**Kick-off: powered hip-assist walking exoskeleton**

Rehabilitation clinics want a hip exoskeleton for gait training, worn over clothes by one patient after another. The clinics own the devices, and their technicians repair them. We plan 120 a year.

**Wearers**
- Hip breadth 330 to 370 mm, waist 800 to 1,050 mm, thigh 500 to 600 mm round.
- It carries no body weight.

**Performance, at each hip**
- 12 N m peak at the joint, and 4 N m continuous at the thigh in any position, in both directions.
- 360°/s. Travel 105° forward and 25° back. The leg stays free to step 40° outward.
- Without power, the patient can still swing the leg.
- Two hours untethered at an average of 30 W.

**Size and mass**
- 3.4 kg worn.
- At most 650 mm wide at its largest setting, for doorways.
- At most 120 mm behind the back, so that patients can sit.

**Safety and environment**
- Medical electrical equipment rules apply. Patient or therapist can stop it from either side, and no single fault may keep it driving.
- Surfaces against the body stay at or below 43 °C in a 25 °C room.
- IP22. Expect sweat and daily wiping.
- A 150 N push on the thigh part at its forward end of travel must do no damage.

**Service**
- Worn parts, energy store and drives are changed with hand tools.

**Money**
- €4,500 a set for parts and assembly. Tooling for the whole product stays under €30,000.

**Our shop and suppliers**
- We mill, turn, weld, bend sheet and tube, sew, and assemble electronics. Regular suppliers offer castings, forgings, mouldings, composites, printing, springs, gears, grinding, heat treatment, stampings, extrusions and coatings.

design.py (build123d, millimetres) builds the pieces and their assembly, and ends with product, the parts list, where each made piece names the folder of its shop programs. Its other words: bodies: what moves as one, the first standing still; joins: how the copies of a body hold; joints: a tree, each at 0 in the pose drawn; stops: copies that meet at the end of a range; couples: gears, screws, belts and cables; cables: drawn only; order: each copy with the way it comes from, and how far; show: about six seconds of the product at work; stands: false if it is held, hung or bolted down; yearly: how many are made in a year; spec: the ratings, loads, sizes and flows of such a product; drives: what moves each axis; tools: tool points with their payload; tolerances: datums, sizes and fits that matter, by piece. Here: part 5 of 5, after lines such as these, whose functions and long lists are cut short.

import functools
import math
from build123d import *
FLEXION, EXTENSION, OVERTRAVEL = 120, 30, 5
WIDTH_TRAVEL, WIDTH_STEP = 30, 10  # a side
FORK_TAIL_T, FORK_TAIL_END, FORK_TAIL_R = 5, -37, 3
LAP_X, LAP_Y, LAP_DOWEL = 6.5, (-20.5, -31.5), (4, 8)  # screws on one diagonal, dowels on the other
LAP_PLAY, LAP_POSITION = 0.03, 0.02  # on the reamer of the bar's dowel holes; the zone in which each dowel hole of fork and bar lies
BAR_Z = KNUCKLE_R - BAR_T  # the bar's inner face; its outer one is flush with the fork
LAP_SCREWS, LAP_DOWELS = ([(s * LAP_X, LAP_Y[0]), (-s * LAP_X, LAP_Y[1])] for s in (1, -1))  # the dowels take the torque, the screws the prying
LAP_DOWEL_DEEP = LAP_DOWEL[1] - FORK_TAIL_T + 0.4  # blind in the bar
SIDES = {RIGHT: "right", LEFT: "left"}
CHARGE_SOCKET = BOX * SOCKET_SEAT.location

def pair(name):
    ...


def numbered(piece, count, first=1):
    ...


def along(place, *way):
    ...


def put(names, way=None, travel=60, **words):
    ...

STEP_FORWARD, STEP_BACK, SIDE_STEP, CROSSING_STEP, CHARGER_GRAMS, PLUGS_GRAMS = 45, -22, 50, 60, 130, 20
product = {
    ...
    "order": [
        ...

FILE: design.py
        put(["@right link", "@left link"], [0, 0, -1]), put(numbered("Hinge pin", 2), [-1, 0, 0]), put(numbered("Clip", 2), [0, 0, 1], 15),
        put("Battery-1", [0, 0, 1], 85), put("@lid", [0, 0, 1], 20), put(numbered("Lid screw", 2), [0, 0, 1], 20),
        put("Barrel plug-1", along(CHARGE_SOCKET, 0, 0, 1), 15), put(["Charger-1", "Mains plug-1"], [0, 0, 1])],
    "show": [*[{"move": {"right hip": a, "left hip": b, "right abduction": c, "left abduction": d}, "seconds": 0.7}
               for a, b, c, d in [(STEP_FORWARD, STEP_BACK, 5, 0), (STEP_BACK, STEP_FORWARD, 0, 5), (STEP_FORWARD, STEP_BACK, 5, 0), (STEP_BACK, STEP_FORWARD, 0, 5),
                                  (85, -10, 12, 0), (-10, 85, 0, 12), (FLEXION, FLEXION, 15, 15), (10, 0, SIDE_STEP, 0), (0, 10, 0, SIDE_STEP), (0, 0, 0, 0)]],
             {"move": {"right width": WIDTH_TRAVEL, "left width": WIDTH_TRAVEL}, "seconds": 0.6}, {"move": {"right width": 0, "left width": 0}, "seconds": 0.6}],
    # The dowel holes of a fork, and those of a bar, are reamed in one set-up, so that any fork goes on any bar
    "tolerances": {piece: {"datums": [[0, sum(LAP_Y) / 2, BAR_Z], *[[x, y, z] for x, y in LAP_DOWELS]],
                           "features": [{"at": [x, y, z], "size": "H7", "position": LAP_POSITION} for x, y in LAP_DOWELS]}
                   for piece, z in [("Fork", BAR_Z - FORK_TAIL_T / 2), *[(bar, BAR_Z + LAP_DOWEL_DEEP / 2) for bar in pair("thigh bar")]]},
    "stands": False,  # it is worn; the charger is plugged in only while it isn't
    # The thigh link bears 150 N at the cuff against the stop pad; sideways its hinge is free as far as a leg goes.
    "spec": {"grams": 3400 + CHARGER_GRAMS + PLUGS_GRAMS, "volts": 21.6, "watts": 30, "run_hours": 2, "ip": 22,
             "loads": [{"joint": f"{s} hip", "newton_metres": 12} for s in SIDES.values()]},
}
